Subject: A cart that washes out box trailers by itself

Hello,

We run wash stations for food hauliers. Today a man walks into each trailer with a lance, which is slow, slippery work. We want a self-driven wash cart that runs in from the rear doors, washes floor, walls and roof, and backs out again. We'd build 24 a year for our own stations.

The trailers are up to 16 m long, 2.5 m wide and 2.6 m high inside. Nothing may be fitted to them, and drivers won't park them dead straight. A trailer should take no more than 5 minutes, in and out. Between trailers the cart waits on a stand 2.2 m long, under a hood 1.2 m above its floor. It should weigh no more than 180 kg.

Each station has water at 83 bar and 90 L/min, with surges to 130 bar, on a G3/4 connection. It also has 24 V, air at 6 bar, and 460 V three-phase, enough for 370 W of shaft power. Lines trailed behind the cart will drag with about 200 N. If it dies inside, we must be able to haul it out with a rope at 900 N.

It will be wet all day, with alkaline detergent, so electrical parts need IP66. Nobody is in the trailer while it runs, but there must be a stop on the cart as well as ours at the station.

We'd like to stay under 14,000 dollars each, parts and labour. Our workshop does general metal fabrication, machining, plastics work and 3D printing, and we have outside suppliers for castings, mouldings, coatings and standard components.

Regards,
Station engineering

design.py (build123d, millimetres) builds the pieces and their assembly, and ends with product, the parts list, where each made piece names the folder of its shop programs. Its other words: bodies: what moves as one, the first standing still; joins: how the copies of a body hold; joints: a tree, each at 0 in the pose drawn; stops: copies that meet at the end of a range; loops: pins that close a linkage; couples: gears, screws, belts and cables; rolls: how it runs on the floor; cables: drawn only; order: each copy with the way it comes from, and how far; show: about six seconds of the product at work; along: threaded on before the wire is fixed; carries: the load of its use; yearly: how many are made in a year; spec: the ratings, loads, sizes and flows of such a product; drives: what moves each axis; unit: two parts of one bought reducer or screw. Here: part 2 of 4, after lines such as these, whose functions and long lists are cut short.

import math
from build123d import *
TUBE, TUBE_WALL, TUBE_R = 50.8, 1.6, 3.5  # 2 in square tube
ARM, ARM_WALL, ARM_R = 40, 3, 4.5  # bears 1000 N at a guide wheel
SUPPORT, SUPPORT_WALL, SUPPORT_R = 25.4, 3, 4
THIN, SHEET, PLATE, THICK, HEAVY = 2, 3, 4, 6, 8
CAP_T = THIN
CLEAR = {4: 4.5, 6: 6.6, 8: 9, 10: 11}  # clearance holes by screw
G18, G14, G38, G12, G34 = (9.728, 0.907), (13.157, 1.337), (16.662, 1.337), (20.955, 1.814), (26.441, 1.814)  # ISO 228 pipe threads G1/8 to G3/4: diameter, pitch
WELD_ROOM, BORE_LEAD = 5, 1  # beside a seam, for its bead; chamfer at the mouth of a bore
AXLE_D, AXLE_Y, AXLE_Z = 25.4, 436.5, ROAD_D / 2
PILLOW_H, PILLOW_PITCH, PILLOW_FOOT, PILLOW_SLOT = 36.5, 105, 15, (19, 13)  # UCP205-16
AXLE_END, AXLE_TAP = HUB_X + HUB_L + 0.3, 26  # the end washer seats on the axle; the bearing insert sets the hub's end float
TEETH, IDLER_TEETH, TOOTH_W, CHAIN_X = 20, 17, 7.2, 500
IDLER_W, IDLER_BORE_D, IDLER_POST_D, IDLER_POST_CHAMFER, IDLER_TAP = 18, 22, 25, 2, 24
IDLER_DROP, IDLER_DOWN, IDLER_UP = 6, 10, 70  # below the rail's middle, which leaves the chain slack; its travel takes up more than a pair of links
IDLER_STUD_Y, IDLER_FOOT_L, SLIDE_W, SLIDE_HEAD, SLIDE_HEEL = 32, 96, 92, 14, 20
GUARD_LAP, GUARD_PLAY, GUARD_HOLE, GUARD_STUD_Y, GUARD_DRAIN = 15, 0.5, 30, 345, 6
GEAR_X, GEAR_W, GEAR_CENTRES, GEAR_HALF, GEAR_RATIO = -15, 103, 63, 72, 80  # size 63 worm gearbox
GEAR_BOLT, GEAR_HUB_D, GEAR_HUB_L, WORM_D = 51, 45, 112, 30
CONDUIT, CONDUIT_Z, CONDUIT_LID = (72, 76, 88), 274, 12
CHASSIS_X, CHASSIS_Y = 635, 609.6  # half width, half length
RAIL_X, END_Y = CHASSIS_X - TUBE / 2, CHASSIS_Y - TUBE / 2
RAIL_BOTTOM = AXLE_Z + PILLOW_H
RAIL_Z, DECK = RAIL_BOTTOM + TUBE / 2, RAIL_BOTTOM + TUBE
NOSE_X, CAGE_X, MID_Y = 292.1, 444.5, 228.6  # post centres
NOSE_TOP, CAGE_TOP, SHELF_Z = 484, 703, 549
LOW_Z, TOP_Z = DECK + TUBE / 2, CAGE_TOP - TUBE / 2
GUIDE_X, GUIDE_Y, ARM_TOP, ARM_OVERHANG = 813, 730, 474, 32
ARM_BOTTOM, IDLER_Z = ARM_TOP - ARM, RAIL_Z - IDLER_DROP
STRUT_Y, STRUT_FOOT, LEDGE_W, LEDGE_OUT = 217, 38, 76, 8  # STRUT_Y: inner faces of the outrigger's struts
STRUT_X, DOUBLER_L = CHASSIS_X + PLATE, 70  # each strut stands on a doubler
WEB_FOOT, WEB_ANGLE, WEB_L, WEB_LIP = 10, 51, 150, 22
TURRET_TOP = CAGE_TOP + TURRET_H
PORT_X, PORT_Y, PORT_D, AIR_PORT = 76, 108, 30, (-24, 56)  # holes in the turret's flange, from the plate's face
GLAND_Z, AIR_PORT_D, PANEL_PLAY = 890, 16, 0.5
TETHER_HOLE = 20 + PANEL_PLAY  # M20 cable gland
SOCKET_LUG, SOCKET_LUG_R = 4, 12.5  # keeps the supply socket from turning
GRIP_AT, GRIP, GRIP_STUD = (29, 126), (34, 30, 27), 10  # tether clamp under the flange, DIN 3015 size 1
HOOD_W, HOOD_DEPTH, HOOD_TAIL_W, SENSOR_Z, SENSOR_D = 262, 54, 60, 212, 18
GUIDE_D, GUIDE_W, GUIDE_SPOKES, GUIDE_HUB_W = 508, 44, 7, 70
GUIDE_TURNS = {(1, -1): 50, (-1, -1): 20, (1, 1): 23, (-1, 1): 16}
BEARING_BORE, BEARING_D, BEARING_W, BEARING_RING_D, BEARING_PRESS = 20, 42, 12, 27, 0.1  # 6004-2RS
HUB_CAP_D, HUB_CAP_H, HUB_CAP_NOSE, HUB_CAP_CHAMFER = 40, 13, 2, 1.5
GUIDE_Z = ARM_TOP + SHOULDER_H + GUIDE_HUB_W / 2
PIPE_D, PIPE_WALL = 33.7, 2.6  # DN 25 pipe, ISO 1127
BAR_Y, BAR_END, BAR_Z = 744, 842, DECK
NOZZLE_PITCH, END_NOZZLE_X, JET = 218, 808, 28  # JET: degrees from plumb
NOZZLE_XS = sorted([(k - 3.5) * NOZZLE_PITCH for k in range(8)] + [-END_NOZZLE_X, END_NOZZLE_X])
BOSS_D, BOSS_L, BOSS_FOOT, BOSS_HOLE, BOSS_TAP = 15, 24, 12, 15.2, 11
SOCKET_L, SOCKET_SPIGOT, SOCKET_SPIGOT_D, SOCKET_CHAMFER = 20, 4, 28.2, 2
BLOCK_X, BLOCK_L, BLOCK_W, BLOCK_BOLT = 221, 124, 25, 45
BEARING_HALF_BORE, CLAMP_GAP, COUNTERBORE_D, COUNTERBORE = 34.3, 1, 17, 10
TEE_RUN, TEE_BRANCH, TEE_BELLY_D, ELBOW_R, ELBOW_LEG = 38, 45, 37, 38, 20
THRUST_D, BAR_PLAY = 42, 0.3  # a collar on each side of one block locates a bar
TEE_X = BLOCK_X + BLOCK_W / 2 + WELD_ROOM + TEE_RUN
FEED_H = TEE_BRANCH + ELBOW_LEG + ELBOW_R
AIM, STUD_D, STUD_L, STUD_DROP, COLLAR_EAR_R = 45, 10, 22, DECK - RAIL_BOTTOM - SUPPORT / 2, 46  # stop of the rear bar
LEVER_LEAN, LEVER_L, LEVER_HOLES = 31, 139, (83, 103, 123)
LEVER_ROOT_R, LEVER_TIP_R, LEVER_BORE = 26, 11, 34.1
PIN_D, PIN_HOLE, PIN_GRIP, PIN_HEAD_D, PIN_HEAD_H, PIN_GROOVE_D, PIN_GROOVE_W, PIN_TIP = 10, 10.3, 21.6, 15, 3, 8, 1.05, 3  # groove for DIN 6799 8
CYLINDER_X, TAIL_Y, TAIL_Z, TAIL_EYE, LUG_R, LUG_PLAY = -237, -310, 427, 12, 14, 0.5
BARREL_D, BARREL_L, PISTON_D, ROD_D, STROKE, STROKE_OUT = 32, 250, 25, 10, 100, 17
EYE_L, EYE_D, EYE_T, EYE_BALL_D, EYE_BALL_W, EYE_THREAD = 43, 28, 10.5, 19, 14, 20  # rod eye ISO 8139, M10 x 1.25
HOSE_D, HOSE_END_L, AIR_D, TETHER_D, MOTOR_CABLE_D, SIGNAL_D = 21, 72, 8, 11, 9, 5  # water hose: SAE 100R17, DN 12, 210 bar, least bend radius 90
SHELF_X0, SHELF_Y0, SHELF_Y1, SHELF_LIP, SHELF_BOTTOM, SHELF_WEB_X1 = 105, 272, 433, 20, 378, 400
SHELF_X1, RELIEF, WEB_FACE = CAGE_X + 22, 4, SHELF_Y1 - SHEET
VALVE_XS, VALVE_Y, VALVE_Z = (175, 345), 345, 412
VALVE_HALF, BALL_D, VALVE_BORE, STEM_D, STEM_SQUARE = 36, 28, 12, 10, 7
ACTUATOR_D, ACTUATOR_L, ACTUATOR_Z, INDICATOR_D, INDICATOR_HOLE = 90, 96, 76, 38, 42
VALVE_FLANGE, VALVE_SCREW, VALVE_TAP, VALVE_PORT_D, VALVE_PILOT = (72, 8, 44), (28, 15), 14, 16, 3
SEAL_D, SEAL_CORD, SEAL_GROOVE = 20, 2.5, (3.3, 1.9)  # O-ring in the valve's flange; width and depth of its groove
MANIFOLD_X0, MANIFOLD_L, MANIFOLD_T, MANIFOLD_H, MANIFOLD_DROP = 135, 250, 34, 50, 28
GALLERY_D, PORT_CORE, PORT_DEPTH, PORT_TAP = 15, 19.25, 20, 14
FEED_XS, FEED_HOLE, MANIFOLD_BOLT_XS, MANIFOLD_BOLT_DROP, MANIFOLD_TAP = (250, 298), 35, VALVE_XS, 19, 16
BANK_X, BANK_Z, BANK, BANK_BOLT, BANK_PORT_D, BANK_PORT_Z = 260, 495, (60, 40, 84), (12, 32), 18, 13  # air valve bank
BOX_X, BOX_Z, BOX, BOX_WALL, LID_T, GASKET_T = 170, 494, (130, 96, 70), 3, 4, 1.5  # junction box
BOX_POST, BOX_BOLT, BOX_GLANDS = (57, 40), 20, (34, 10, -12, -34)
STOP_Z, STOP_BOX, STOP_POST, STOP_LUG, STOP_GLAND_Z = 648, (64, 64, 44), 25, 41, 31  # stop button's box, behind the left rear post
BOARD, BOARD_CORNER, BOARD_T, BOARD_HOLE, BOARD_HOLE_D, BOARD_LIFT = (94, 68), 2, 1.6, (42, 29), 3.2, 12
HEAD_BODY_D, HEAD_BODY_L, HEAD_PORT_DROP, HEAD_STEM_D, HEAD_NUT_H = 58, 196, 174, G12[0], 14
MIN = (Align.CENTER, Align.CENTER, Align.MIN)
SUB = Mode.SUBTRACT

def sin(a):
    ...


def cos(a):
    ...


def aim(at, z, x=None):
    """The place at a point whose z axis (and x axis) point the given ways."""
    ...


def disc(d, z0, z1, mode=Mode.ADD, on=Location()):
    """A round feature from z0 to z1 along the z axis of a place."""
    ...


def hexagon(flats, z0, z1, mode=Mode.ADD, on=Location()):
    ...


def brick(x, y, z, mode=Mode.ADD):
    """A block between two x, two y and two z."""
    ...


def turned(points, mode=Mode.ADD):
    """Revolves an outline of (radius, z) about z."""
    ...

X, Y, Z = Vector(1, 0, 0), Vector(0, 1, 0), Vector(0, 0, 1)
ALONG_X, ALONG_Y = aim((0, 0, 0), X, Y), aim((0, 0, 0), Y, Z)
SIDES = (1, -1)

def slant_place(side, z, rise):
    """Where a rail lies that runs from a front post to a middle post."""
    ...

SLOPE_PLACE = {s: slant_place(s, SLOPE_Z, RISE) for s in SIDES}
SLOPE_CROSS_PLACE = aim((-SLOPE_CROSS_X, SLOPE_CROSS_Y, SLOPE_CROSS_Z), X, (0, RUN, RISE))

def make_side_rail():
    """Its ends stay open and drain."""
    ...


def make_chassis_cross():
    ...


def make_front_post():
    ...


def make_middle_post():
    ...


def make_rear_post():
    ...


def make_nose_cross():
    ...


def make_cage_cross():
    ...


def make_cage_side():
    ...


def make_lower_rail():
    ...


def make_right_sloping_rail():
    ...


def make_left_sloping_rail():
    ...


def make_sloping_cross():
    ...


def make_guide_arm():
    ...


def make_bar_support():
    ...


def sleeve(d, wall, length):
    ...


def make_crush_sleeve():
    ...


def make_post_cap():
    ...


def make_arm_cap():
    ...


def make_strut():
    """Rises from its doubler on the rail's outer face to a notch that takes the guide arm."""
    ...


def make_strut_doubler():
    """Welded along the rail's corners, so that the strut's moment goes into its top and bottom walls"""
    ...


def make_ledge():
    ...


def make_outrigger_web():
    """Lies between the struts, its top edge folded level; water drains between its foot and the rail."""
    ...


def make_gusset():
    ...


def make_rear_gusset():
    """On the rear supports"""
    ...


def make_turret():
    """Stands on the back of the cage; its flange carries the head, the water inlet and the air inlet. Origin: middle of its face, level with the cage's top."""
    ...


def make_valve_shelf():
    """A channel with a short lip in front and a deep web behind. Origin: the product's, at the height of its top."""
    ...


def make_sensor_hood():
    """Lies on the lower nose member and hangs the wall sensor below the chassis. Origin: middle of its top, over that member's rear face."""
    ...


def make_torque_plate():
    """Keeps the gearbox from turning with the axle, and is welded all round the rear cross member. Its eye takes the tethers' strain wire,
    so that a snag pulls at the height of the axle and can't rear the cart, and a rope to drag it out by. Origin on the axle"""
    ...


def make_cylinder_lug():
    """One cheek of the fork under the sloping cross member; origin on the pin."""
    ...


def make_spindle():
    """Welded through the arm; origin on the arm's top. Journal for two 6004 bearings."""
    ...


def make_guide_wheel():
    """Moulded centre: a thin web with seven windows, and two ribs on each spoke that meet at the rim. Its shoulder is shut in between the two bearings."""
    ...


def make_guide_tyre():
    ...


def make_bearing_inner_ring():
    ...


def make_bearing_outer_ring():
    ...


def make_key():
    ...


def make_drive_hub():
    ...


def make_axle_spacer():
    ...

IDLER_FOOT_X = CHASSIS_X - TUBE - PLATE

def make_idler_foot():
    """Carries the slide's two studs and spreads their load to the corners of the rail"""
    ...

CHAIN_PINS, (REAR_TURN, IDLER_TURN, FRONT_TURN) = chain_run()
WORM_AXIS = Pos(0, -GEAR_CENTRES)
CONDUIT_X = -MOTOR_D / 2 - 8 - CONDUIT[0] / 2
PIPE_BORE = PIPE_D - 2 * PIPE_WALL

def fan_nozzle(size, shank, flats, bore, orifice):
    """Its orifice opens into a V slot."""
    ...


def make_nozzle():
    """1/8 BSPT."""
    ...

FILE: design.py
def make_tee():
    """Weld tee, DN 25, with ends of the pipe's size; its branch is along +x."""
    half = [(PIPE_D / 2, TEE_RUN), (PIPE_D / 2, TEE_RUN - 8, 20), (TEE_BELLY_D / 2, PIPE_D / 2 + 3, 20)]
    with BuildPart() as part:
        turned([(0, TEE_RUN), *half, *[(p[0], -p[1], *p[2:]) for p in half[::-1]], (0, -TEE_RUN)])
        disc(PIPE_D, 0, TEE_BRANCH, on=ALONG_X)
        disc(PIPE_BORE, -TEE_RUN, TEE_RUN, SUB)
        disc(PIPE_BORE - 0.6, 0, TEE_BRANCH, SUB, ALONG_X)
    return part.part


def elbow(d, leg, radius, angle, mode=Mode.ADD):
    """A round run up z from 0 that bends toward +x; elbow_end gives the place at its end."""
    disc(d, 0, leg, mode)
    with BuildSketch(Plane.XY.offset(leg)) as section:
        Circle(d / 2)
    revolve(section.sketch, Axis((radius, 0, leg), Y), angle, mode=mode)


def elbow_end(leg, radius, angle):
    return Pos(radius, 0, leg) * Rot(0, angle, 0) * Pos(-radius, 0, 0)


def make_feed_elbow():
    with BuildPart() as part:
        elbow(PIPE_D, ELBOW_LEG, ELBOW_R, 90)
        elbow(PIPE_BORE, ELBOW_LEG, ELBOW_R, 90, SUB)
    return part.part


MALE_L = 11  # of all G1/2 male ends
END_ELBOW_OUT = elbow_end(8, 14, 45) * Pos(0, 0, 12)
STREET_OUT = elbow_end(8, 16, 45) * Pos(0, 0, 16)


def make_end_elbow():
    """45 degree street elbow, G1/2 male to G1/8 female; a lock nut holds it as it is aimed."""
    with BuildPart() as part:
        disc(G12[0], -MALE_L, 0)
        hexagon(24, 0, 6)
        elbow(19, 8, 14, 45)
        disc(19, -12, 0, on=END_ELBOW_OUT)
        disc(7, -MALE_L, 0, SUB)
        elbow(7, 8, 14, 45, SUB)
        disc(G18[0], -12, 0, SUB, END_ELBOW_OUT)
    return part.part


def make_street_elbow():
    """45 degree street elbow, G1/2 male to G1/2 female; a lock nut holds it as it is aimed."""
    with BuildPart() as part:
        disc(G12[0], -MALE_L, 0)
        hexagon(30, 0, 6)
        elbow(27, 8, 16, 45)
        disc(27, -16, 0, on=STREET_OUT)
        disc(VALVE_BORE, -MALE_L, 0, SUB)
        elbow(VALVE_BORE, 8, 16, 45, SUB)
        disc(VALVE_BORE, -16, 0, SUB, STREET_OUT)
        disc(G12[0], -14, 0, SUB, STREET_OUT)
    return part.part


def make_hose_end():
    """G1/2 male adapter, swivel nut and crimped ferrule, drawn as one"""
    with BuildPart() as part:
        disc(G12[0], -MALE_L, 0)
        hexagon(27, 0, 8)
        disc(19, 8, 28)
        hexagon(25, 11, 24)
        turned([(0, 27), (11, 27), (14, 31), (14, HOSE_END_L), (0, HOSE_END_L)])
        disc(10, -MALE_L, HOSE_END_L, SUB)
        disc(HOSE_D + 0.6, 34, HOSE_END_L, SUB)
    return part.part


def block_half(bore, gap):
    """Half of a split block, lying on z = 0 with its groove along x; the inner bolt's head sinks into it."""
    with BuildPart() as part:
        Box(BLOCK_W, BLOCK_L, SUPPORT - gap / 2, align=MIN)
        disc(bore, -BLOCK_W, BLOCK_W, SUB, Pos(0, 0, SUPPORT) * ALONG_X)
        for s in SIDES:
            disc(CLEAR[8], 0, SUPPORT, SUB, Pos(0, s * BLOCK_BOLT))
        disc(COUNTERBORE_D, 0, COUNTERBORE, SUB, Pos(0, BLOCK_BOLT))
    return part.part


def make_bearing_half():
    """Two close on each other and let the front bar turn."""
    return block_half(BEARING_HALF_BORE, 0)


def make_clamp_half():
    """Two stand apart and grip the rear bar"""
    return block_half(PIPE_D, CLAMP_GAP)


def make_lever():
    with BuildPart() as part:
        with BuildSketch():
            Circle(LEVER_ROOT_R)
            with Locations((LEVER_L, 0)):
                Circle(LEVER_TIP_R)
            lean = math.degrees(math.asin((LEVER_ROOT_R - LEVER_TIP_R) / LEVER_L))
            flank = [(x + r * sin(lean), r * cos(lean)) for x, r in ((0, LEVER_ROOT_R), (LEVER_L, LEVER_TIP_R))]
            Polygon(*[(x, -y) for x, y in flank], *flank[::-1], align=None)
            Circle(LEVER_BORE / 2, mode=SUB)
            with Locations(*[(x, 0) for x in LEVER_HOLES]):
                Circle(PIN_HOLE / 2, mode=SUB)
        extrude(amount=THICK)
    return part.part


def make_thrust_collar():
    """Welded to the pipe on the side away from the block"""
    return sleeve(THRUST_D, (THRUST_D - LEVER_BORE) / 2, SHEET)


def make_stop_collar():
    """On the rear bar; its ears, either side of +x, meet the stop stud"""
    flank = AIM + math.degrees(math.asin(STUD_D / 2 / STUD_DROP))
    with BuildPart() as part:
        with BuildSketch():
            Circle(LEVER_ROOT_R)
            for s in SIDES:
                with Locations(Rot(0, 0, s * flank) * Pos(COLLAR_EAR_R / 2, s * 7)):
                    RectangleRounded(COLLAR_EAR_R, 14, 3)
            Circle(LEVER_BORE / 2, mode=SUB)
        extrude(amount=THICK)
    return part.part


def make_stop_stud():
    with BuildPart() as part:
        disc(STUD_D, 0, STUD_L)
    return part.part


# The cylinder's own axes: z from its tail pin toward the rod, x along the pins.
LEVER_PIN = Vector(CYLINDER_X, -BAR_Y + LEVER_HOLES[0] * sin(LEVER_LEAN), BAR_Z + LEVER_HOLES[0] * cos(LEVER_LEAN))
TAIL_PIN = Vector(CYLINDER_X, TAIL_Y, TAIL_Z)
PIN_SPAN = (LEVER_PIN - TAIL_PIN).length
PISTON_L, NOSE_L, PORT_ZS, PORT_FACE = 16, 22, (52, BARREL_L - 30), BARREL_D / 2 + 6
ROD_END = PIN_SPAN - EYE_L
BORE_END = BARREL_L - NOSE_L
PISTON_Z = BORE_END - STROKE + STROKE_OUT - PISTON_L


def make_cylinder_barrel():
    with BuildPart() as part:
        turned([(0, 24), (BARREL_D / 2 - 4, 24), (BARREL_D / 2, 28), (BARREL_D / 2, BARREL_L), (11, BARREL_L), (11, BARREL_L + 10), (0, BARREL_L + 10)])
        disc(20, -TAIL_EYE / 2, TAIL_EYE / 2, on=ALONG_X)
        brick((-TAIL_EYE / 2, TAIL_EYE / 2), (-10, 10), (0, 25))
        disc(PIN_D + 0.1, -TAIL_EYE, TAIL_EYE, SUB, ALONG_X)
        disc(PISTON_D + 0.1, BORE_END - STROKE - PISTON_L, BORE_END, SUB)
        disc(ROD_D + 0.1, BORE_END, BARREL_L + 10, SUB)
        for z in PORT_ZS:  # G1/8 ports
            disc(15, 13, PORT_FACE, on=Pos(0, 0, z) * ALONG_X)
            disc(G18[0], PORT_FACE - 7, PORT_FACE, SUB, Pos(0, 0, z) * ALONG_X)
    return part.part


THROTTLE_OUT = Pos(0, 0, 10) * ALONG_X


def make_throttle():
    """Banjo with a push-in branch along +x; its needle sets the rod's speed"""
    with BuildPart() as part:
        disc(G18[0], -6, 0)
        hexagon(13, 0, 3)
        disc(14, 3, 17)
        hexagon(8, 17, 20)
        disc(6, 20, 25)
        disc(11, 0, 22, on=THROTTLE_OUT)
        disc(4, -6, 12, SUB)
        disc(4, 0, 10, SUB, THROTTLE_OUT)
        disc(6.2, 9, 22, SUB, THROTTLE_OUT)
    return part.part


def make_cylinder_rod():
    with BuildPart() as part:
        disc(PISTON_D, PISTON_Z, PISTON_Z + PISTON_L)
        disc(ROD_D, PISTON_Z, ROD_END + 15)
    return part.part


def make_rod_eye():
    """It stands beside the lever, so that any of the lever's holes can be used."""
    with BuildPart() as part:
        turned([(0, -EYE_L), (9, -EYE_L), (9, 6 - EYE_L), (7.5, 9 - EYE_L), (7.5, -19), (EYE_T / 2 - 0.5, -12), (0, -12)])
        disc(EYE_D, -EYE_T / 2, EYE_T / 2, on=ALONG_X)
        Sphere(EYE_BALL_D / 2 + 0.05, mode=SUB)
        disc(ROD_D, -EYE_L, EYE_THREAD - EYE_L, SUB)
    return part.part


def make_rod_eye_ball():
    with BuildPart() as part:
        Sphere(EYE_BALL_D / 2)
        disc(EYE_D, -EYE_BALL_W / 2, EYE_BALL_W / 2, Mode.INTERSECT)
        disc(10.05, -EYE_D, EYE_D, SUB)
    return part.part


def make_pin():
    r, groove, head, tip = PIN_D / 2, PIN_GROOVE_D / 2, PIN_HEAD_D / 2, PIN_GRIP + PIN_GROOVE_W + PIN_TIP
    with BuildPart() as part:
        turned([(0, -PIN_HEAD_H), (head, -PIN_HEAD_H), (head, 0), (r, 0), (r, PIN_GRIP), (groove, PIN_GRIP), (groove, PIN_GRIP + PIN_GROOVE_W), (r, PIN_GRIP + PIN_GROOVE_W), (r, tip - 1), (r - 1, tip), (0, tip)])
    return part.part


# ================================================================ valves, head and inlets
VALVE_SCREWS = [Pos(s * VALVE_SCREW[0], 0, t * VALVE_SCREW[1]) * ALONG_Y for s in SIDES for t in SIDES]


def make_manifold():
    """Origin: on the gallery, at its left end; valves on -y, hoses and bolts on +y"""
    half = MANIFOLD_T / 2
    with BuildPart() as part:
        brick((0, MANIFOLD_L), (-half, half), (-MANIFOLD_DROP, MANIFOLD_H - MANIFOLD_DROP))
        disc(GALLERY_D, 0, MANIFOLD_L, SUB, ALONG_X)
        for x in (0, MANIFOLD_L):
            disc(G38[0], x - PORT_TAP, x + PORT_TAP, SUB, ALONG_X)
        for x in FEED_XS:
            disc(G12[0], half, half - PORT_TAP, SUB, Pos(x - MANIFOLD_X0, 0) * ALONG_Y)
            disc(PORT_CORE, half, half - PORT_DEPTH, SUB, Pos(x - MANIFOLD_X0, 0) * ALONG_Y)
        for x in VALVE_XS:
            disc(VALVE_PORT_D, -half, PORT_DEPTH - half, SUB, Pos(x - MANIFOLD_X0, 0) * ALONG_Y)
            with Locations(Pos(x - MANIFOLD_X0, PORT_DEPTH - half) * ALONG_Y):  # the drill's point
                Cone(VALVE_PORT_D / 2, 0, VALVE_PORT_D / 2 * math.tan(math.radians(20)), align=MIN, mode=SUB)
            for screw in VALVE_SCREWS:
                disc(6, -half, VALVE_TAP - half, SUB, Pos(x - MANIFOLD_X0, 0) * screw)
                disc(5, -half, VALVE_TAP + 4 - half, SUB, Pos(x - MANIFOLD_X0, 0) * screw)
        for x in MANIFOLD_BOLT_XS:
            disc(8, half - MANIFOLD_TAP, half, SUB, Pos(x - MANIFOLD_X0, 0, -MANIFOLD_BOLT_DROP) * ALONG_Y)
            disc(6.8, half - MANIFOLD_TAP - 5, half, SUB, Pos(x - MANIFOLD_X0, 0, -MANIFOLD_BOLT_DROP) * ALONG_Y)
    return part.part


def make_gallery_plug():
    with BuildPart() as part:
        disc(G38[0], -10, 0)
        disc(22, 0, 3)
        hexagon(8, -4, 3, SUB)
    return part.part


VALVE_BACK = WEB_FACE - MANIFOLD_T - VALVE_Y  # from the ball to the manifold's face
INDICATOR_Z = ACTUATOR_Z + ACTUATOR_D / 2 + 1


def valve_pad(mode=Mode.ADD):
    """Neck and flange, to which the actuator is bolted; the bolts are left off"""
    top = ACTUATOR_Z - ACTUATOR_D / 2 + 1
    brick((-14, 14), (-14, 14), (0, top), mode)
    brick((-17, 17), (-17, 17), (top - 3, top), mode)


def make_valve_body():
    """It goes straight onto the manifold: a pilot centres it, and four screws clock it upright"""
    width, thick, height = VALVE_FLANGE
    seal, groove = SEAL_D + 2 * SEAL_CORD, VALVE_BACK - SEAL_GROOVE[1]
    with BuildPart() as part:
        Box(42, 44, 42)
        hexagon(30, -VALVE_HALF, VALVE_BACK, on=ALONG_Y)
        with BuildSketch(Plane.XZ.offset(-VALVE_BACK)):
            RectangleRounded(width, height, 6)
        extrude(amount=thick)
        disc(seal, groove, VALVE_BACK, SUB, ALONG_Y)
        disc(seal - 2 * SEAL_GROOVE[0], groove, VALVE_BACK, on=ALONG_Y)
        disc(VALVE_PORT_D - 0.2, 0, VALVE_BACK + VALVE_PILOT, on=ALONG_Y)
        chamfer(part.edges().sort_by(Axis.Y)[-1], BORE_LEAD / 2)
        valve_pad()
        for screw in VALVE_SCREWS:
            disc(CLEAR[6], VALVE_BACK - thick, VALVE_BACK, SUB, screw)
        disc(VALVE_BORE, -VALVE_HALF, VALVE_BACK + VALVE_PILOT, SUB, ALONG_Y)
        disc(G12[0], -VALVE_HALF, 14 - VALVE_HALF, SUB, ALONG_Y)
        Sphere(BALL_D / 2 + 0.05, mode=SUB)
        disc(STEM_D + 0.1, 0, ACTUATOR_Z, SUB)
    return part.part


def make_valve_seal():
    with BuildPart() as part:
        Torus((SEAL_D + SEAL_CORD) / 2, SEAL_CORD / 2)
    return part.part


def stem_square(flats, mode):
    """The stem's end, onto which the indicator is pushed"""
    brick((-flats / 2, flats / 2), (-flats / 2, flats / 2), (INDICATOR_Z, INDICATOR_Z + 20), mode)


def make_valve_ball():
    with BuildPart() as part:
        Sphere(BALL_D / 2)
        disc(STEM_D, 0, INDICATOR_Z)
        stem_square(STEM_SQUARE, Mode.ADD)
        disc(VALVE_BORE, -BALL_D, BALL_D, SUB, ALONG_Y)
    return part.part


def make_valve_actuator():
    """Rack and pinion, spring return; one push-in port takes the air, the other vents the springs' room."""
    middle, half, r = Pos(0, 0, ACTUATOR_Z), ACTUATOR_L / 2, ACTUATOR_D / 2
    with BuildPart() as part:
        disc(ACTUATOR_D - 6, -half + 8, half - 8, on=middle * ALONG_Y)
        for s in SIDES:
            disc(ACTUATOR_D, s * (half - 16), s * (half - 6), on=middle * ALONG_Y)
            disc(ACTUATOR_D - 26, s * (half - 6), s * half, on=middle * ALONG_Y)
            for k in range(8):
                disc(7, s * (half - 6), s * (half - 2), on=middle * ALONG_Y * Rot(0, 0, 45 * k) * Pos(r - 7, 0))
        disc(34, ACTUATOR_Z, INDICATOR_Z - 0.5)
        brick((-19, 19), (-19, 19), (ACTUATOR_Z - r - 4, ACTUATOR_Z))
        valve_pad(SUB)
        disc(14, -r - 3, r + 3, on=middle * Pos(0, -20) * ALONG_X)
        for s in SIDES:
            disc(6.2, s * (r - 10), s * (r + 3), SUB, middle * Pos(0, -20) * ALONG_X)
        disc(STEM_D + 0.1, 0, INDICATOR_Z, SUB)
    return part.part


def make_valve_indicator():
    top = SHELF_Z - VALVE_Z + 24
    with BuildPart() as part:
        turned([(0, INDICATOR_Z), (INDICATOR_D / 2, INDICATOR_Z), (INDICATOR_D / 2, top, 4), (0, top)])
        brick((-2, 2), (-14, 14), (top, top + 2))
        stem_square(STEM_SQUARE - 0.06, SUB)
    return part.part


BANK_SCREWS = {s: Pos(s * BANK_BOLT[0], 0, s * BANK_BOLT[1]) * ALONG_Y for s in SIDES}
BANK_OUTLETS = [(-14, 8), (14, 8), (-8, -26), (8, -26)]  # two actuators, two ends of the cylinder


def make_air_valve_bank():
    """Origin: middle of its back; supply and plug behind, outlets in front"""
    with BuildPart() as part:
        brick((-BANK[0] / 2, BANK[0] / 2), (-BANK[1], 0), (-BANK[2] / 2, BANK[2] / 2))
        for s in SIDES:
            brick((s * 9.5, s * 10.5), (-BANK[1], 12 - BANK[1]), (16, BANK[2]), SUB)
            disc(4, -12, 0, SUB, BANK_SCREWS[s])
        for s, d in zip(SIDES, (SIGNAL_D, AIR_D)):  # bushes that reach through the shelf
            disc(BANK_PORT_D - 2, 0, SHEET + 5, on=Pos(0, 0, s * BANK_PORT_Z) * ALONG_Y)
            disc(d + 0.2, -14, SHEET + 5, SUB, Pos(0, 0, s * BANK_PORT_Z) * ALONG_Y)
        for x, z in BANK_OUTLETS:
            disc(6.2, -BANK[1], 12 - BANK[1], SUB, Pos(x, 0, z) * ALONG_Y)
    return part.part


# Turret fittings: their origin is on the top of the flange.
HEAD_STEM_TOP, HEAD_LEG, HEAD_BEND_R, HEAD_RISE, HEAD_TURN, HEAD_NOZZLE_THREAD = 36, 36, 26, 45, 20, 9  # HEAD_RISE: the jet above level
HEAD_OUT = elbow_end(HEAD_LEG, HEAD_BEND_R, 90 - HEAD_RISE) * Pos(0, 0, 10)


def make_head_body():
    """Holds the water motor, its gearing and the PTFE seals"""
    foot = -PLATE - HEAD_BODY_L
    with BuildPart() as part:
        turned([(0, foot), (HEAD_BODY_D / 2, foot, 4), (HEAD_BODY_D / 2, -PLATE), (PORT_D / 2, -PLATE), (PORT_D / 2, HEAD_NUT_H + 2), (0, HEAD_NUT_H + 2)])
        disc(32, 0, HEAD_BODY_D / 2 + 14, on=Pos(0, 0, -HEAD_PORT_DROP) * ALONG_X)
        disc(HEAD_STEM_D + 0.1, -HEAD_PORT_DROP - 12, HEAD_NUT_H + 2, SUB)
        disc(14, 0, HEAD_BODY_D, SUB, Pos(0, 0, -HEAD_PORT_DROP) * ALONG_X)
        disc(G12[0], HEAD_BODY_D / 2, HEAD_BODY_D, SUB, Pos(0, 0, -HEAD_PORT_DROP) * ALONG_X)
    return part.part


def make_head_rotor():
    with BuildPart() as part:
        disc(HEAD_STEM_D, -HEAD_PORT_DROP + 14, HEAD_STEM_TOP)
        disc(14, -HEAD_PORT_DROP, HEAD_STEM_TOP, SUB)
    return part.part


def make_head_elbow():
    """The jet leaves upward toward +x."""
    with BuildPart() as part:
        elbow(30, HEAD_LEG, HEAD_BEND_R, 90 - HEAD_RISE)
        disc(30, -10, 0, on=HEAD_OUT)
        elbow(12, HEAD_LEG, HEAD_BEND_R, 90 - HEAD_RISE, SUB)
        disc(G12[0], 0, MALE_L + 2, SUB)
        disc(G14[0], -11, 0, SUB, HEAD_OUT)
    return part.part


def make_head_nozzle():
    """1/4 BSPT. Its upright fan spans 5 to 85 degrees above level: walls and roof, and clear over the tethers."""
    return fan_nozzle(G14, HEAD_NOZZLE_THREAD, 16, 8, 2)


def make_port_nut():
    with BuildPart() as part:
        hexagon(36, 0, HEAD_NUT_H)
        turned([(0, 0), (21, 0), (21, HEAD_NUT_H - 2), (17.5, HEAD_NUT_H), (0, HEAD_NUT_H)], Mode.INTERSECT)
        disc(PORT_D, 0, HEAD_NUT_H, SUB)
    return part.part


INLET_L, INLET_TOP, INLET_PORT_L = 70, HEAD_NUT_H + 4, 32
INLET_PORT = Pos(0, 0, -38) * ALONG_Y


def make_water_inlet():
    """Bulkhead tee with a plug in its top. The water tether's swivel screws into its rear port (G3/4), under the flange and out of the head's jet"""
    with BuildPart() as part:
        disc(PORT_D, -PLATE, INLET_TOP)
        hexagon(38, -PLATE - 12, -PLATE)
        disc(36, -INLET_L, -PLATE - 12)
        disc(34, 0, INLET_PORT_L, on=INLET_PORT)
        hexagon(12, INLET_TOP - 8, INLET_TOP, SUB)
        disc(18, -INLET_L, -PLATE - 12, SUB)  # its strainer is left off
        disc(17, 0, INLET_PORT_L, SUB, INLET_PORT)
        disc(G34[0], INLET_PORT_L - 16, INLET_PORT_L, SUB, INLET_PORT)
        disc(G12[0], -INLET_L, 14 - INLET_L, SUB)
    return part.part


AIR_ELBOW_H, AIR_ELBOW_L = 12, 34


def make_air_inlet():
    """Push-in bulkhead elbow."""
    with BuildPart() as part:
        disc(AIR_PORT_D, -26, 0)
        brick((-10, 10), (-10, 10), (0, AIR_ELBOW_H + 9))
        disc(15, 0, AIR_ELBOW_L, on=Pos(0, 0, AIR_ELBOW_H) * ALONG_X)
        disc(AIR_D + 0.4, -26, AIR_ELBOW_H - 1, SUB)
        disc(AIR_D + 0.2, 0, AIR_ELBOW_L, SUB, Pos(0, 0, AIR_ELBOW_H) * ALONG_X)
    return part.part


def nut(d, flats, height):
    with BuildPart() as part:
        hexagon(flats, 0, height)
        disc(d, 0, height, SUB)
    return part.part


def make_air_inlet_nut():
    return nut(AIR_PORT_D, 21, 6)


# ================================================================ electrics
def gland(d, flats, height, thread, cable):
    with BuildPart() as part:
        disc(d, -thread, 0)
        hexagon(flats, 0, 3.5)
        turned([(0, 3.5), (flats * 0.56, 3.5), (flats * 0.56, height - 5), (flats * 0.4, height), (0, height)])
        disc(cable, -thread, height, SUB)
    return part.part


def make_tether_gland():
    return gland(20, 27, 22, 14, 12.5)


SUPPLY_L, SUPPLY_THREAD, SUPPLY_PLUG_L = 40, 14, 38
HOUSING_W, HOUSING_DROP, HOUSING_WALL, OUTLET_Z, OUTLET_THREAD = 32, 40, 3, 15, 8  # the socket's housing, and its M16 outlet underneath
SUPPLY_OUTLET = aim((0, -HOUSING_DROP, OUTLET_Z), -Y, X)


def make_supply_socket():
    """Keyed into the back of the turret; the gland screws into it from the front and clamps it there. Power and control separate inside its sealed housing:
    the motor cable, crimped to the power contacts, leaves underneath, and the control lead through the turret"""
    half, depth = HOUSING_W / 2, SUPPLY_L - SUPPLY_THREAD
    with BuildPart() as part:
        with BuildSketch():
            with Locations((0, half)):
                RectangleRounded(HOUSING_W, half + HOUSING_DROP, HOUSING_WALL, align=(Align.CENTER, Align.MAX))
        extrude(amount=depth)
        brick((-SOCKET_LUG / 2, SOCKET_LUG / 2), (TETHER_HOLE / 2, SOCKET_LUG_R), (1 - PLATE, 0))
        disc(25, depth, SUPPLY_L)
        disc(20, 0, 12, SUB)
        brick((HOUSING_WALL - half, half - HOUSING_WALL), (OUTLET_THREAD - HOUSING_DROP, half - HOUSING_WALL), (12, depth - HOUSING_WALL), SUB)
        brick((HOUSING_WALL - half, half - HOUSING_WALL), (OUTLET_THREAD - HOUSING_DROP, -half), (HOUSING_WALL, 12), SUB)
        disc(16, -OUTLET_THREAD, 0, SUB, SUPPLY_OUTLET)
        disc(18, SUPPLY_L - 12, SUPPLY_L, SUB)
        brick((0, 10.5), (-1.5, 1.5), (SUPPLY_L - 12, SUPPLY_L), SUB)  # keyway
    return part.part


def make_supply_plug():
    """On the tether; its coupling ring draws it into the socket. Origin: the socket's mouth"""
    with BuildPart() as part:
        turned([(12.5, -10), (15, -10), (15, 8), (13, 10), (13, SUPPLY_PLUG_L), (0, SUPPLY_PLUG_L), (0, -11), (8.9, -11), (8.9, 0), (12.5, 0)])
        brick((0, 10.3), (-1.4, 1.4), (-11, 0))
        disc(TETHER_D + 0.4, 14, SUPPLY_PLUG_L, SUB)
        disc(20, SUPPLY_PLUG_L - 15, SUPPLY_PLUG_L, SUB)
    return part.part


def make_tether_clamp():
    """Takes the cable's pull to the turret, so that it reaches the plug in a slack loop; the cable runs along y. Halves and cover plate are drawn as one"""
    with BuildPart() as part:
        Box(*GRIP, align=MIN)
        disc(TETHER_D, -GRIP[1], GRIP[1], SUB, Pos(0, 0, GRIP[2] / 2) * ALONG_Y)
        for s in SIDES:
            disc(CLEAR[6], 0, GRIP[2], SUB, Pos(s * GRIP_STUD, 0))
    return part.part


def make_large_gland():
    return gland(16, 19, 25, 8, 10)


def make_small_gland():
    return gland(12, 15, 22, 8, 6.5)


def make_wall_sensor():
    """M18 barrel; it looks along +z"""
    with BuildPart() as part:
        disc(SENSOR_D, -10, 56)
        disc(14, 55, 56, SUB)
        disc(12, -20, -10)  # M12 plug
        disc(5.4, -20, -10, SUB)
    return part.part


def make_sensor_nut():
    return nut(SENSOR_D, 24, 4)


TIE_W, TIE_T, TIE_LOOP = 7.6, 1.5, 26
WIRE_NUT_D, WIRE_NUT_SKIRT, SPLICE_STUD = 15, 8, 27
SPLICE_OFF = WIRE_NUT_D * (1 + math.sqrt(2)) / 2 + TIE_T
SPLICE_HEAD = Pos(0, -SPLICE_STUD) * ALONG_X


def make_wire_nut():
    """Caps one spare core of the control lead, doubled over; it joins nothing and carries no voltage."""
    with BuildPart() as part:
        turned([(0, 26), (4, 26, 2), (WIRE_NUT_D / 2, WIRE_NUT_SKIRT), (WIRE_NUT_D / 2, 0), (5.5, 0), (4, 12), (0, 12)])
    return part.part


def make_splice_tie():
    """Bundles the four wire nuts, along z; its head lies on x = 0, over a stud"""
    with BuildPart() as part:
        with BuildSketch():
            with Locations((SPLICE_OFF, 0)):
                Circle(SPLICE_OFF)
            Rectangle(2 * TIE_T, SPLICE_STUD, align=(Align.MIN, Align.MAX))
            with Locations((SPLICE_OFF, 0)):
                Circle(SPLICE_OFF - TIE_T, mode=SUB)
        extrude(amount=TIE_W / 2, both=True)
        disc(13, 0, 2 * TIE_T, on=SPLICE_HEAD)
        disc(CLEAR[6], 0, 2 * TIE_T, SUB, SPLICE_HEAD)
    return part.part


BOOT_L, BOOT_SEAL, BOOT_LEAD_Y, BOOT_BUNDLE_Y, BOOT_BUNDLE_D = 32, 6, 5.5, -6, 9


def make_splice_boot():
    """Shrunk over the end of the 24 V control lead's sheath, which it seals; the cores for the two plugs turn back inside it, and a tie holds it"""
    inside = BOOT_L / 2 - BOOT_SEAL
    with BuildPart() as part:
        disc(TIE_LOOP, -BOOT_L / 2, BOOT_L / 2)
        fillet(part.edges().filter_by(GeomType.CIRCLE), 1)
        disc(TETHER_D + 0.2, -BOOT_L, BOOT_L, SUB, Pos(0, BOOT_LEAD_Y))
        disc(BOOT_BUNDLE_D + 0.2, -BOOT_L, inside, SUB, Pos(0, BOOT_BUNDLE_Y))
        brick((-BOOT_BUNDLE_D / 2, BOOT_BUNDLE_D / 2), (BOOT_BUNDLE_Y, BOOT_LEAD_Y), (-inside, inside), SUB)
    return part.part


def m23_plug():
    """M23 plug and socket, mated and drawn as one"""
    with BuildPart() as part:
        turned([(5, 0), (9, 0), (11, 5), (11, 20), (13, 20), (13, 38), (11, 38), (11, 56), (8, 62), (5, 62), (5, 40), (0, 40), (0, 20), (5, 20)])
    return part.part


TIE_OFF = TUBE / 2 + TIE_T + TIE_LOOP / 2


def make_cable_tie():
    """Round a cage member (along z) and what lies against its +x side; head and cut tail on the far corner."""
    with BuildPart() as part:
        with BuildSketch():
            RectangleRounded(TUBE + 2 * TIE_T, TUBE + 2 * TIE_T, TUBE_R + TIE_T)
            with Locations((TIE_OFF, 0)):
                Circle(TIE_LOOP / 2 + TIE_T)
                Circle(TIE_LOOP / 2, mode=SUB)
            RectangleRounded(TUBE, TUBE, TUBE_R, mode=SUB)
        extrude(amount=TIE_W / 2, both=True)
        with Locations((TUBE_R + 5 - TUBE / 2, TUBE / 2)):
            Box(10, 7, TIE_W + 4, align=(Align.CENTER, Align.MIN, Align.CENTER))
            Box(TIE_T, 14, TIE_W, align=(Align.CENTER, Align.MIN, Align.CENTER))
    return part.part


CLIP_H, CLIP_W, CLIP_LANES = 12, 16, (-27, -19, -11)


def make_line_clip():
    """Holds up to three thin lines off the frame; they run along z, its stud along y"""
    with BuildPart() as part:
        brick((CLIP_LANES[0] - 6, 7), (0, CLIP_H), (-CLIP_W / 2, CLIP_W / 2))
        disc(CLEAR[6], 0, CLIP_H, SUB, ALONG_Y)
        for x in CLIP_LANES:
            disc(6.2, -CLIP_W, CLIP_W, SUB, Pos(x, CLIP_H / 2))
    return part.part


MOTOR_CLIP_H, MOTOR_CLIP_OFF = 16, 17  # the cable lies so far beside the stud
MOTOR_CLIP_LANE = Pos(-MOTOR_CLIP_OFF, MOTOR_CLIP_H / 2)


def make_motor_cable_clip():
    """Grips the motor cable and holds it off the frame; the cable runs along z, its stud along y"""
    with BuildPart() as part:
        brick((-MOTOR_CLIP_OFF, 7), (0, CLIP_H), (-CLIP_W / 2, CLIP_W / 2))
        with Locations(MOTOR_CLIP_LANE):
            Box(MOTOR_CLIP_H, MOTOR_CLIP_H, CLIP_W)
        disc(CLEAR[6], 0, CLIP_H, SUB, ALONG_Y)
        disc(MOTOR_CABLE_D, -CLIP_W, CLIP_W, SUB, MOTOR_CLIP_LANE)
    return part.part


RING_T, RING_BARREL = 1, Pos(0, 0, 2.5) * ALONG_X


def make_earth_terminal():
    """Bonds the supply's earth core to the frame, on a stud of its own"""
    with BuildPart() as part:
        disc(11, 0, RING_T)
        brick((0, 12), (-2, 2), (0, RING_T))
        disc(4.6, 10, 20, on=RING_BARREL)
        disc(6.4, 0, RING_T, SUB)
        disc(2.6, 12, 20, SUB, RING_BARREL)
    return part.part


# The box's own axes: z out of its back toward the lid, y up.
BOX_POSTS = [Pos(s * BOX_POST[0], t * BOX_POST[1]) for s in SIDES for t in SIDES]
BOARD_POSTS = [Pos(s * BOARD_HOLE[0], t * BOARD_HOLE[1]) for s in SIDES for t in SIDES]
BOARD_Z, GLAND_DEPTH, GLAND_WALL = BOX_WALL + BOARD_LIFT, 44, 7


def box_outline(z, open_middle, size=BOX, posts=BOX_POSTS):
    with BuildSketch(Plane.XY.offset(z)) as outline:
        RectangleRounded(*size[:2], 6)
        if open_middle:
            RectangleRounded(size[0] - 2 * BOX_WALL, size[1] - 2 * BOX_WALL, 3, mode=SUB)
            with Locations(*posts):
                Circle(6.5)
    return outline.sketch


def box_cover(thickness, open_middle, size=BOX, posts=BOX_POSTS, hole=0):
    """A lid or its gasket."""
    with BuildPart() as part:
        extrude(box_outline(0, open_middle, size, posts), thickness)
        for place in posts:
            disc(CLEAR[4], 0, thickness, SUB, place)
        if hole:
            disc(hole, 0, thickness, SUB)
    return part.part


def make_junction_box():
    with BuildPart() as part:
        extrude(box_outline(0, False), BOX_WALL)
        extrude(box_outline(0, True), BOX[2])
        brick((-46, 46), (-BOX[1] / 2, GLAND_WALL - BOX[1] / 2), (GLAND_DEPTH - 14, GLAND_DEPTH + 14))
        for place in BOX_POSTS:
            disc(4, BOX[2] - 14, BOX[2], SUB, place)
        for place in BOARD_POSTS:
            disc(6.5, 0, BOARD_Z, on=place)
            disc(3, BOX_WALL, BOARD_Z, SUB, place)
        for s in SIDES:
            disc(10, 0, BOARD_Z - 2, on=Pos(s * BOX_BOLT, 0))
            disc(4, 0, BOARD_Z - 4, SUB, Pos(s * BOX_BOLT, 0))
        for x, d in zip(BOX_GLANDS, (16, 12, 12, 12)):
            disc(d, -BOX[1], GLAND_WALL - BOX[1] / 2, SUB, Pos(x, 0, GLAND_DEPTH) * ALONG_Y)
    return part.part


def make_box_gasket():
    return box_cover(GASKET_T, True)


def make_box_lid():
    return box_cover(LID_T, False)


STOP_POSTS = [Pos(s * STOP_POST, t * STOP_POST) for s in SIDES for t in SIDES]
STOP_GLAND = aim((-STOP_BOX[0] / 2, 0, STOP_GLAND_Z), -X)


def make_stop_box():
    """It hangs by a lug above and a lug below, so that no screw passes its wall"""
    with BuildPart() as part:
        extrude(box_outline(0, False, STOP_BOX), BOX_WALL)
        extrude(box_outline(0, True, STOP_BOX, STOP_POSTS), STOP_BOX[2])
        with BuildSketch():
            SlotCenterToCenter(2 * STOP_LUG, 16, rotation=90)
        extrude(amount=LID_T)
        disc(20, -GLAND_WALL, 0, on=STOP_GLAND)
        disc(12, -GLAND_WALL, 0, SUB, STOP_GLAND)
        for s in SIDES:
            disc(CLEAR[4], 0, LID_T, SUB, Pos(0, s * STOP_LUG))
        for place in STOP_POSTS:
            disc(4, STOP_BOX[2] - 14, STOP_BOX[2], SUB, place)
    return part.part


def make_stop_gasket():
    return box_cover(GASKET_T, True, STOP_BOX, STOP_POSTS)


def make_stop_lid():
    return box_cover(LID_T, False, STOP_BOX, STOP_POSTS, hole=22.3)  # IEC 60947-5-1, 22 mm

def make_stop_button():
    with BuildPart() as part:
        turned([(0, -22), (9.5, -22), (9.5, -14), (11, -14), (11, 0), (15, 0), (15, 5), (10, 7), (10, 14), (20, 14), (20, 24, 6), (0, 26)])
    return part.part


def make_stop_button_nut():
    return nut(22, 27, 6)


def make_valve_board():
    with BuildPart() as part:
        with BuildSketch():
            RectangleRounded(*BOARD, BOARD_CORNER)
            with Locations(*BOARD_POSTS):
                Circle(BOARD_HOLE_D / 2, mode=SUB)
        extrude(amount=BOARD_T)
    return part.part


# ================================================================ standard fasteners (A2 stainless)
def hex_bolt(d, length):
    flats, height = {8: (13, 5.3), 10: (16, 6.4)}[d]
    with BuildPart() as part:
        hexagon(flats, 0, height)
        disc(d, -length, 0)
    return part.part


def button_screw(d, length):
    head, height, socket = {3: (5.7, 1.65, 2), 4: (7.6, 2.2, 2.5), 8: (14, 4.4, 5), 10: (17.5, 5.5, 6)}[d]
    with BuildPart() as part:
        turned([(0, -length), (d / 2, -length), (d / 2, 0), (head / 2, 0), (head / 2, height * 0.15), (head * 0.4, height * 0.7, d / 2), (head * 0.22, height), (0, height)])
        hexagon(socket, height * 0.35, height, SUB)
    return part.part


def cap_screw(length):
    with BuildPart() as part:
        disc(10, 0, 6)
        disc(6, -length, 0)
        hexagon(5, 2.7, 6, SUB)
    return part.part


def set_screw(d, length):
    with BuildPart() as part:
        turned([(0, -length), (d * 0.4, -length), (d / 2, d * 0.1 - length), (d / 2, 0), (0, 0)])
        hexagon(d / 2, -2.5, 0, SUB)
    return part.part


def lock_nut(d):
    flats, body, height = {4: (7, 3.2, 5), 6: (10, 5.2, 7), 8: (13, 6.8, 9.2), 10: (16, 8.4, 11.4)}[d]
    with BuildPart() as part:
        hexagon(flats, 0, body)
        disc(flats * 0.85, body, height)
        disc(d, 0, height, SUB)
    return part.part


WASHER_T, LOCK_T = {8: 1.6, 10: 2}, 2


def washer(d):
    bore, outside = {8: (8.4, 16), 10: (10.5, 20)}[d]
    return sleeve(outside, (outside - bore) / 2, WASHER_T[d])


def lock_washer(d):
    """A wedge-locking pair, drawn as one"""
    bore, outside = {8: (8.7, 13.5), 10: (10.7, 16.6)}[d]
    return sleeve(outside, (outside - bore) / 2, LOCK_T)


def weld_stud(d, length):
    with BuildPart() as part:
        disc(d, 0, length)
    return part.part


def make_e_clip():
    with BuildPart() as part:
        disc(16, 0, 1)
        disc(PIN_GROOVE_D, 0, 1, SUB)
        brick((0, 10), (-3.4, 3.4), (0, 1), SUB)
    return part.part


# ================================================================ places
DOWN = Rot(180, 0, 0)
HALF_TURN = {1: Location(), -1: Rot(0, 0, 180)}
CORNERS = list(GUIDE_TURNS)
GUIDES = [Pos(s * GUIDE_X, t * GUIDE_Y, GUIDE_Z) * Rot(0, 0, GUIDE_TURNS[s, t]) for s, t in CORNERS]
GUIDE_BEARINGS = [g * Pos(0, 0, z) for g in GUIDES for z in (-GUIDE_HUB_W / 2, GUIDE_HUB_W / 2 - BEARING_W)]
FRONT_AXLE, REAR_AXLE = (Pos(0, s * AXLE_Y, AXLE_Z) * ALONG_X * Rot(0, 0, turn + 5 * 360 / TEETH * k) for s, turn, k in ((-1, FRONT_TURN, 0), (1, REAR_TURN, 2)))
AXLES = (FRONT_AXLE, REAR_AXLE)
AXLE_ENDS = [a * end for a in AXLES for end in (Location(), DOWN)]  # front right, front left, rear right, rear left
PILLOWS = [aim((s * RAIL_X, t * AXLE_Y, AXLE_Z), X * s, Y * s) for t in (-1, 1) for s in SIDES]
PILLOW_BOLTS = [Pos(s * RAIL_X, t * AXLE_Y + u * PILLOW_PITCH / 2) for t in (-1, 1) for s in SIDES for u in SIDES]
IDLER = Pos(CHAIN_X, 0, IDLER_Z) * ALONG_X
IDLER_SLIDE = aim((IDLER_FOOT_X, 0, IDLER_Z), -X, -Y)
IDLER_STUDS = [IDLER_SLIDE * Pos(s * IDLER_STUD_Y, IDLER_DROP) for s in SIDES]
GUARD_STUDS = [Pos(RAIL_X, s * GUARD_STUD_Y, DECK) for s in SIDES] + [Pos(RAIL_X, s * GUARD_STUD_Y, RAIL_BOTTOM) * DOWN for s in SIDES]  # hood, trough
GEARBOX = Pos(GEAR_X, AXLE_Y, AXLE_Z)
MOTOR = GEARBOX * WORM_AXIS
BARS = [HALF_TURN[s] * Pos(0, -BAR_Y, BAR_Z) for s in SIDES]  # front, rear
JETS = [b * aim((0, 0, 0), X, (0, -sin(JET), -cos(JET))) for b in BARS]
BOSSES = [j * Pos(BOSS_FOOT, 0, x) * ALONG_X for j in JETS for x in NOZZLE_XS]
BAR_ENDS = [j * end * Pos(0, 0, BAR_END) for j in JETS for end in (Location(), DOWN)]
FEEDS = [b * aim((TEE_X - ELBOW_R, 0, FEED_H), -X) for b in BARS]
END_ELBOWS = [e * Pos(0, 0, SOCKET_L) for e in BAR_ENDS]
UPRIGHT_FAN = Rot(0, 0, 90)  # the end nozzles fan across the corner of floor and wall, the head from wall to roof, the others along the bar
BLOCKS = [HALF_TURN[s] * Pos(t * BLOCK_X, -BAR_Y, BAR_Z) for s in SIDES for t in SIDES]
GUSSETS = [aim((t * BLOCK_X + SHEET / 2, -CHASSIS_Y, RAIL_BOTTOM + SUPPORT), -X, -Y) for t in SIDES]
HALVES = [b * over * Pos(0, 0, -SUPPORT) for b in BLOCKS for over in (Location(), Rot(0, 180, 0))]
CYLINDER = aim(TAIL_PIN, LEVER_PIN - TAIL_PIN, -X)
THROTTLES = [CYLINDER * aim((PORT_FACE, 0, z), X, branch) for z, branch in zip(PORT_ZS, (Y, -Z))]
PIN = Pos(TAIL_PIN) * ALONG_X * DOWN * Pos(0, 0, -TAIL_EYE / 2 - LUG_PLAY - PLATE)
EYE_BALL = Pos(LEVER_PIN) * ALONG_X
LEVER_BACK = -EYE_BALL_W / 2 - 2 * WASHER_T[10] - THICK  # two washers stand between the ball and the lever
VALVES = [Pos(x, VALVE_Y, VALVE_Z) for x in VALVE_XS]
SHUT = [v * Rot(0, 0, -90) for v in VALVES]  # where their springs hold the balls
STREETS = [v * aim((0, -VALVE_HALF, 0), -Y, -X) for v in VALVES]
MANIFOLD = Pos(MANIFOLD_X0, WEB_FACE - MANIFOLD_T / 2, VALVE_Z)
FLANGE = Pos(0, CHASSIS_Y, TURRET_TOP)
HEAD, INLET, AIR_INLET = FLANGE * Pos(PORT_X, PORT_Y), FLANGE * Pos(-PORT_X, PORT_Y), FLANGE * Pos(*AIR_PORT)
HEAD_ELBOW = HEAD * Pos(0, 0, HEAD_STEM_TOP - MALE_L) * Rot(0, 0, HEAD_TURN)
TETHER_CLAMP = FLANGE * Pos(*GRIP_AT, -PLATE) * DOWN
CLAMP_STUDS = [TETHER_CLAMP * Pos(s * GRIP_STUD, 0) for s in SIDES]
HOSE_ENDS = [
    *[f * Pos(0, 0, SOCKET_L) for f in FEEDS],  # front bar, rear bar
    *[s * STREET_OUT for s in STREETS],  # valve of the rear bar, valve of the front bar
    *[aim((x, WEB_FACE, VALVE_Z), Y) for x in FEED_XS],  # manifold: from the inlet, to the head
    INLET * Pos(0, 0, -INLET_L) * DOWN,
    HEAD * Pos(HEAD_BODY_D / 2 + 14, 0, -HEAD_PORT_DROP) * ALONG_X,
]
BANK_PLACE = Pos(BANK_X, WEB_FACE, BANK_Z)
JUNCTION = aim((BOX_X, SHELF_Y1, BOX_Z), Y, -X)
LID = JUNCTION * Pos(0, 0, BOX[2] + GASKET_T)
STOP = aim((-CAGE_X, CHASSIS_Y, STOP_Z), Y, -X)
STOP_LID, STOP_STUDS = STOP * Pos(0, 0, STOP_BOX[2] + GASKET_T), [STOP * Pos(0, s * STOP_LUG) for s in SIDES]
BOX_GLAND_PLACES = [JUNCTION * aim((x, -BOX[1] / 2, GLAND_DEPTH), -Y) for x in BOX_GLANDS]
MOTOR_GLANDS = [MOTOR * aim((CONDUIT_X, CONDUIT[1] / 2, CONDUIT_Z + 18), Y), MOTOR * aim((CONDUIT_X - CONDUIT[0] / 2, 0, CONDUIT_Z - 22), -X)]
TETHER_GLAND = aim((0, CHASSIS_Y, GLAND_Z), -Y, -X)
SUPPLY = TETHER_GLAND * Pos(0, 0, -PLATE) * DOWN
SUPPLY_GLAND = SUPPLY * SUPPLY_OUTLET
SENSOR = aim((0, TUBE - CHASSIS_Y + HOOD_DEPTH, SENSOR_Z), -Y)
TIES = [aim((-261, END_Y, TOP_Z), -X, -Y), aim((-CAGE_X, 440, TOP_Z), Y, X), aim((-CAGE_X, END_Y, 520), Z, X)]
PLUG, SIGNAL_PLUG, BOOT = TIES[0] * Pos(TIE_OFF, 0, 29) * DOWN, TIES[2] * Pos(TIE_OFF, 0, 29) * DOWN, TIES[1] * Pos(TIE_OFF, 0) * DOWN
SPLICE = aim((TUBE / 2 - CAGE_X, 368, 686), -Y, X)
SPLICE_FOOT = SPLICE * SPLICE_HEAD
WIRE_NUTS = [SPLICE * Pos(SPLICE_OFF + s * WIRE_NUT_D / 2, t * WIRE_NUT_D / 2, -WIRE_NUT_SKIRT / 2) for s in SIDES for t in SIDES]
LINE_CLIPS = [aim((x, MID_Y + TUBE / 2, LOW_Z + 15), -X, Z) for x in (130, -320)] + [slant_place(-1, LOW_Z, 0) * Pos(9, TUBE / 2, along) for along in (720, 430)] + [aim((-300, CHASSIS_Y, 686), -X, Z)]
MOTOR_CLIPS = [aim((MOTOR_CLIP_OFF, CHASSIS_Y + PLATE, 760), Z, X), aim((-330, END_Y, CAGE_TOP - TUBE), X, -Y)]  # behind the turret, under the rear cross member
EARTH = aim((-CAGE_X, 380, CAGE_TOP - TUBE), -Z, X)

# Where screw heads and their washers sit.
ON_LOCK = Pos(0, 0, LOCK_T)
CAP_SEATS = [g * Pos(0, 0, GUIDE_HUB_W / 2 + HUB_CAP_H) for g in GUIDES]
AXLE_SEATS = [e * Pos(0, 0, AXLE_END + THICK) for e in AXLE_ENDS]
IDLER_SEAT = IDLER * DOWN * Pos(0, 0, IDLER_W / 2)
TORQUE_SEATS = [GEARBOX * Pos(GEAR_W / 2 + PLATE, GEAR_BOLT, s * GEAR_BOLT) * ALONG_X for s in SIDES]
MANIFOLD_SEATS = [aim((x, SHELF_Y1, VALVE_Z - MANIFOLD_BOLT_DROP), Y) for x in MANIFOLD_BOLT_XS]
OUTER_SEATS = [b * Pos(0, -BLOCK_BOLT, SUPPORT) for b in BLOCKS]
INNER_SEATS = [b * Pos(0, BLOCK_BOLT, SUPPORT - COUNTERBORE) for b in BLOCKS]

if __name__ == "__main__":
    side_rail, chassis_cross, post_cap, bar_support = make_side_rail(), make_chassis_cross(), make_post_cap(), make_bar_support()
    nozzle, key_40, hub, axle_spacer = make_nozzle(), make_key(), make_drive_hub(), make_axle_spacer()

    def copies(piece, places):
        return [place * piece for place in places]

    assembly = Compound(children=[
        *copies(side_rail, [Pos(s * RAIL_X, -CHASSIS_Y, RAIL_Z) * ALONG_Y for s in SIDES]),  # Side rail
        *copies(chassis_cross, [Pos(TUBE - CHASSIS_X, t * END_Y, RAIL_Z) * ALONG_X for t in (-1, 1)]),  # Chassis cross
        *copies(make_crush_sleeve(), [p * Pos(0, 0, RAIL_BOTTOM) for p in PILLOW_BOLTS]),  # Crush sleeve
        *copies(make_front_post(), [Pos(s * NOSE_X, -END_Y, DECK) for s in SIDES]),  # Front post
        *copies(make_middle_post(), [Pos(s * CAGE_X, MID_Y, DECK + CAP_T) for s in SIDES]),  # Middle post
        *copies(make_rear_post(), [Pos(s * CAGE_X, END_Y, DECK) for s in SIDES]),  # Rear post
        *copies(post_cap, [Pos(s * x, y, z) for x, y, z in ((NOSE_X, -END_Y, NOSE_TOP - CAP_T), (CAGE_X, MID_Y, CAGE_TOP - CAP_T), (CAGE_X, END_Y, CAGE_TOP - CAP_T), (CAGE_X, MID_Y, DECK)) for s in SIDES]),  # Post cap
        *copies(make_nose_cross(), [Pos(TUBE / 2 - NOSE_X, -END_Y, z) * ALONG_X for z in (LOW_Z, NOSE_TOP - TUBE / 2)]),  # Nose cross
        *copies(make_cage_cross(), [Pos(TUBE / 2 - CAGE_X, y, z) * ALONG_X for y, z in ((MID_Y, LOW_Z), (MID_Y, TOP_Z), (END_Y, TOP_Z))]),  # Cage cross
        *copies(make_cage_side(), [Pos(s * CAGE_X, MID_Y + TUBE / 2, z) * ALONG_Y for s, z in ((1, LOW_Z), (-1, LOW_Z), (1, TOP_Z), (-1, TOP_Z), (1, SHELF_Z + TUBE / 2))]),  # Cage side
        *copies(make_lower_rail(), [slant_place(1, LOW_Z, 0), slant_place(-1, LOW_Z, 0) * Rot(0, 0, 180)]),  # Lower rail
        SLOPE_PLACE[1] * make_right_sloping_rail(),  # Right sloping rail-1
        SLOPE_PLACE[-1] * make_left_sloping_rail(),  # Left sloping rail-1
        SLOPE_CROSS_PLACE * make_sloping_cross(),  # Sloping cross-1
        *copies(make_strut_doubler(), [HALF_TURN[s] * Pos(CHASSIS_X, t * (STRUT_Y + THICK / 2), RAIL_Z) * ALONG_X for s in SIDES for t in (-1, 1)]),  # Strut doubler
        *copies(make_strut(), [HALF_TURN[s] * Pos(STRUT_X, y, RAIL_BOTTOM) * Plane.XZ.location for s in SIDES for y in (-STRUT_Y, STRUT_Y + THICK)]),  # Strut
        *copies(make_outrigger_web(), [HALF_TURN[s] * Pos(STRUT_X + THIN * sin(WEB_ANGLE), 0, RAIL_BOTTOM + WEB_FOOT) * Rot(0, -WEB_ANGLE, 0) for s in SIDES]),  # Outrigger web
        *copies(make_ledge(), [HALF_TURN[s] * Pos(GUIDE_X + LEDGE_OUT, 0, ARM_BOTTOM - PLATE) for s in SIDES]),  # Ledge
        *copies(make_guide_arm(), [Pos(s * GUIDE_X, -GUIDE_Y - ARM_OVERHANG, ARM_TOP - ARM / 2) * ALONG_Y for s in SIDES]),  # Guide arm
        *copies(make_arm_cap(), [aim((s * GUIDE_X, t * (GUIDE_Y + ARM_OVERHANG), ARM_TOP - ARM / 2), Y * t, X) for s, t in CORNERS]),  # Arm cap
        *copies(make_spindle(), [Pos(s * GUIDE_X, t * GUIDE_Y, ARM_TOP) for s, t in CORNERS]),  # Spindle
        *copies(bar_support, [b * aim((0, BAR_Y - CHASSIS_Y, RAIL_BOTTOM + SUPPORT / 2 - BAR_Z), -Y, Z) for b in BLOCKS]),  # Bar support
        *copies(make_gusset(), GUSSETS),  # Gusset
        *copies(make_rear_gusset(), [HALF_TURN[-1] * g for g in GUSSETS]),  # Rear gusset
        Pos(0, CHASSIS_Y, CAGE_TOP) * make_turret(),  # Turret-1
        Pos(0, 0, SHELF_Z) * make_valve_shelf(),  # Valve shelf-1
        Pos(0, TUBE - CHASSIS_Y, DECK + TUBE + SHEET) * make_sensor_hood(),  # Sensor hood-1
        GEARBOX * Pos(GEAR_W / 2, 0) * ALONG_X * make_torque_plate(),  # Torque plate-1
        *copies(make_cylinder_lug(), [Pos(TAIL_PIN + X * x) * ALONG_X for x in (TAIL_EYE / 2 + LUG_PLAY, -TAIL_EYE / 2 - LUG_PLAY - PLATE)]),  # Cylinder lug
        aim((CHASSIS_X - TUBE, 0, RAIL_Z), -X, Y) * make_idler_foot(),  # Idler foot-1
        *copies(weld_stud(8, 25), IDLER_STUDS),  # Idler stud
        *copies(weld_stud(6, 20), [*[c * ALONG_Y for c in LINE_CLIPS], SPLICE_FOOT, *[c * ALONG_Y for c in MOTOR_CLIPS]]),  # Clip stud
        EARTH * weld_stud(6, 12),  # Earth stud-1
        *copies(weld_stud(6, 40), CLAMP_STUDS),  # Clamp stud
        *copies(weld_stud(4, 12), STOP_STUDS),  # Stop box stud
        *copies(weld_stud(6, 12), GUARD_STUDS),  # Guard stud

        *copies(make_guide_wheel(), GUIDES),  # Guide wheel
        *copies(make_guide_tyre(), GUIDES),  # Guide tyre
        *copies(make_bearing_inner_ring(), GUIDE_BEARINGS),  # Bearing inner ring
        *copies(make_bearing_outer_ring(), GUIDE_BEARINGS),  # Bearing outer ring
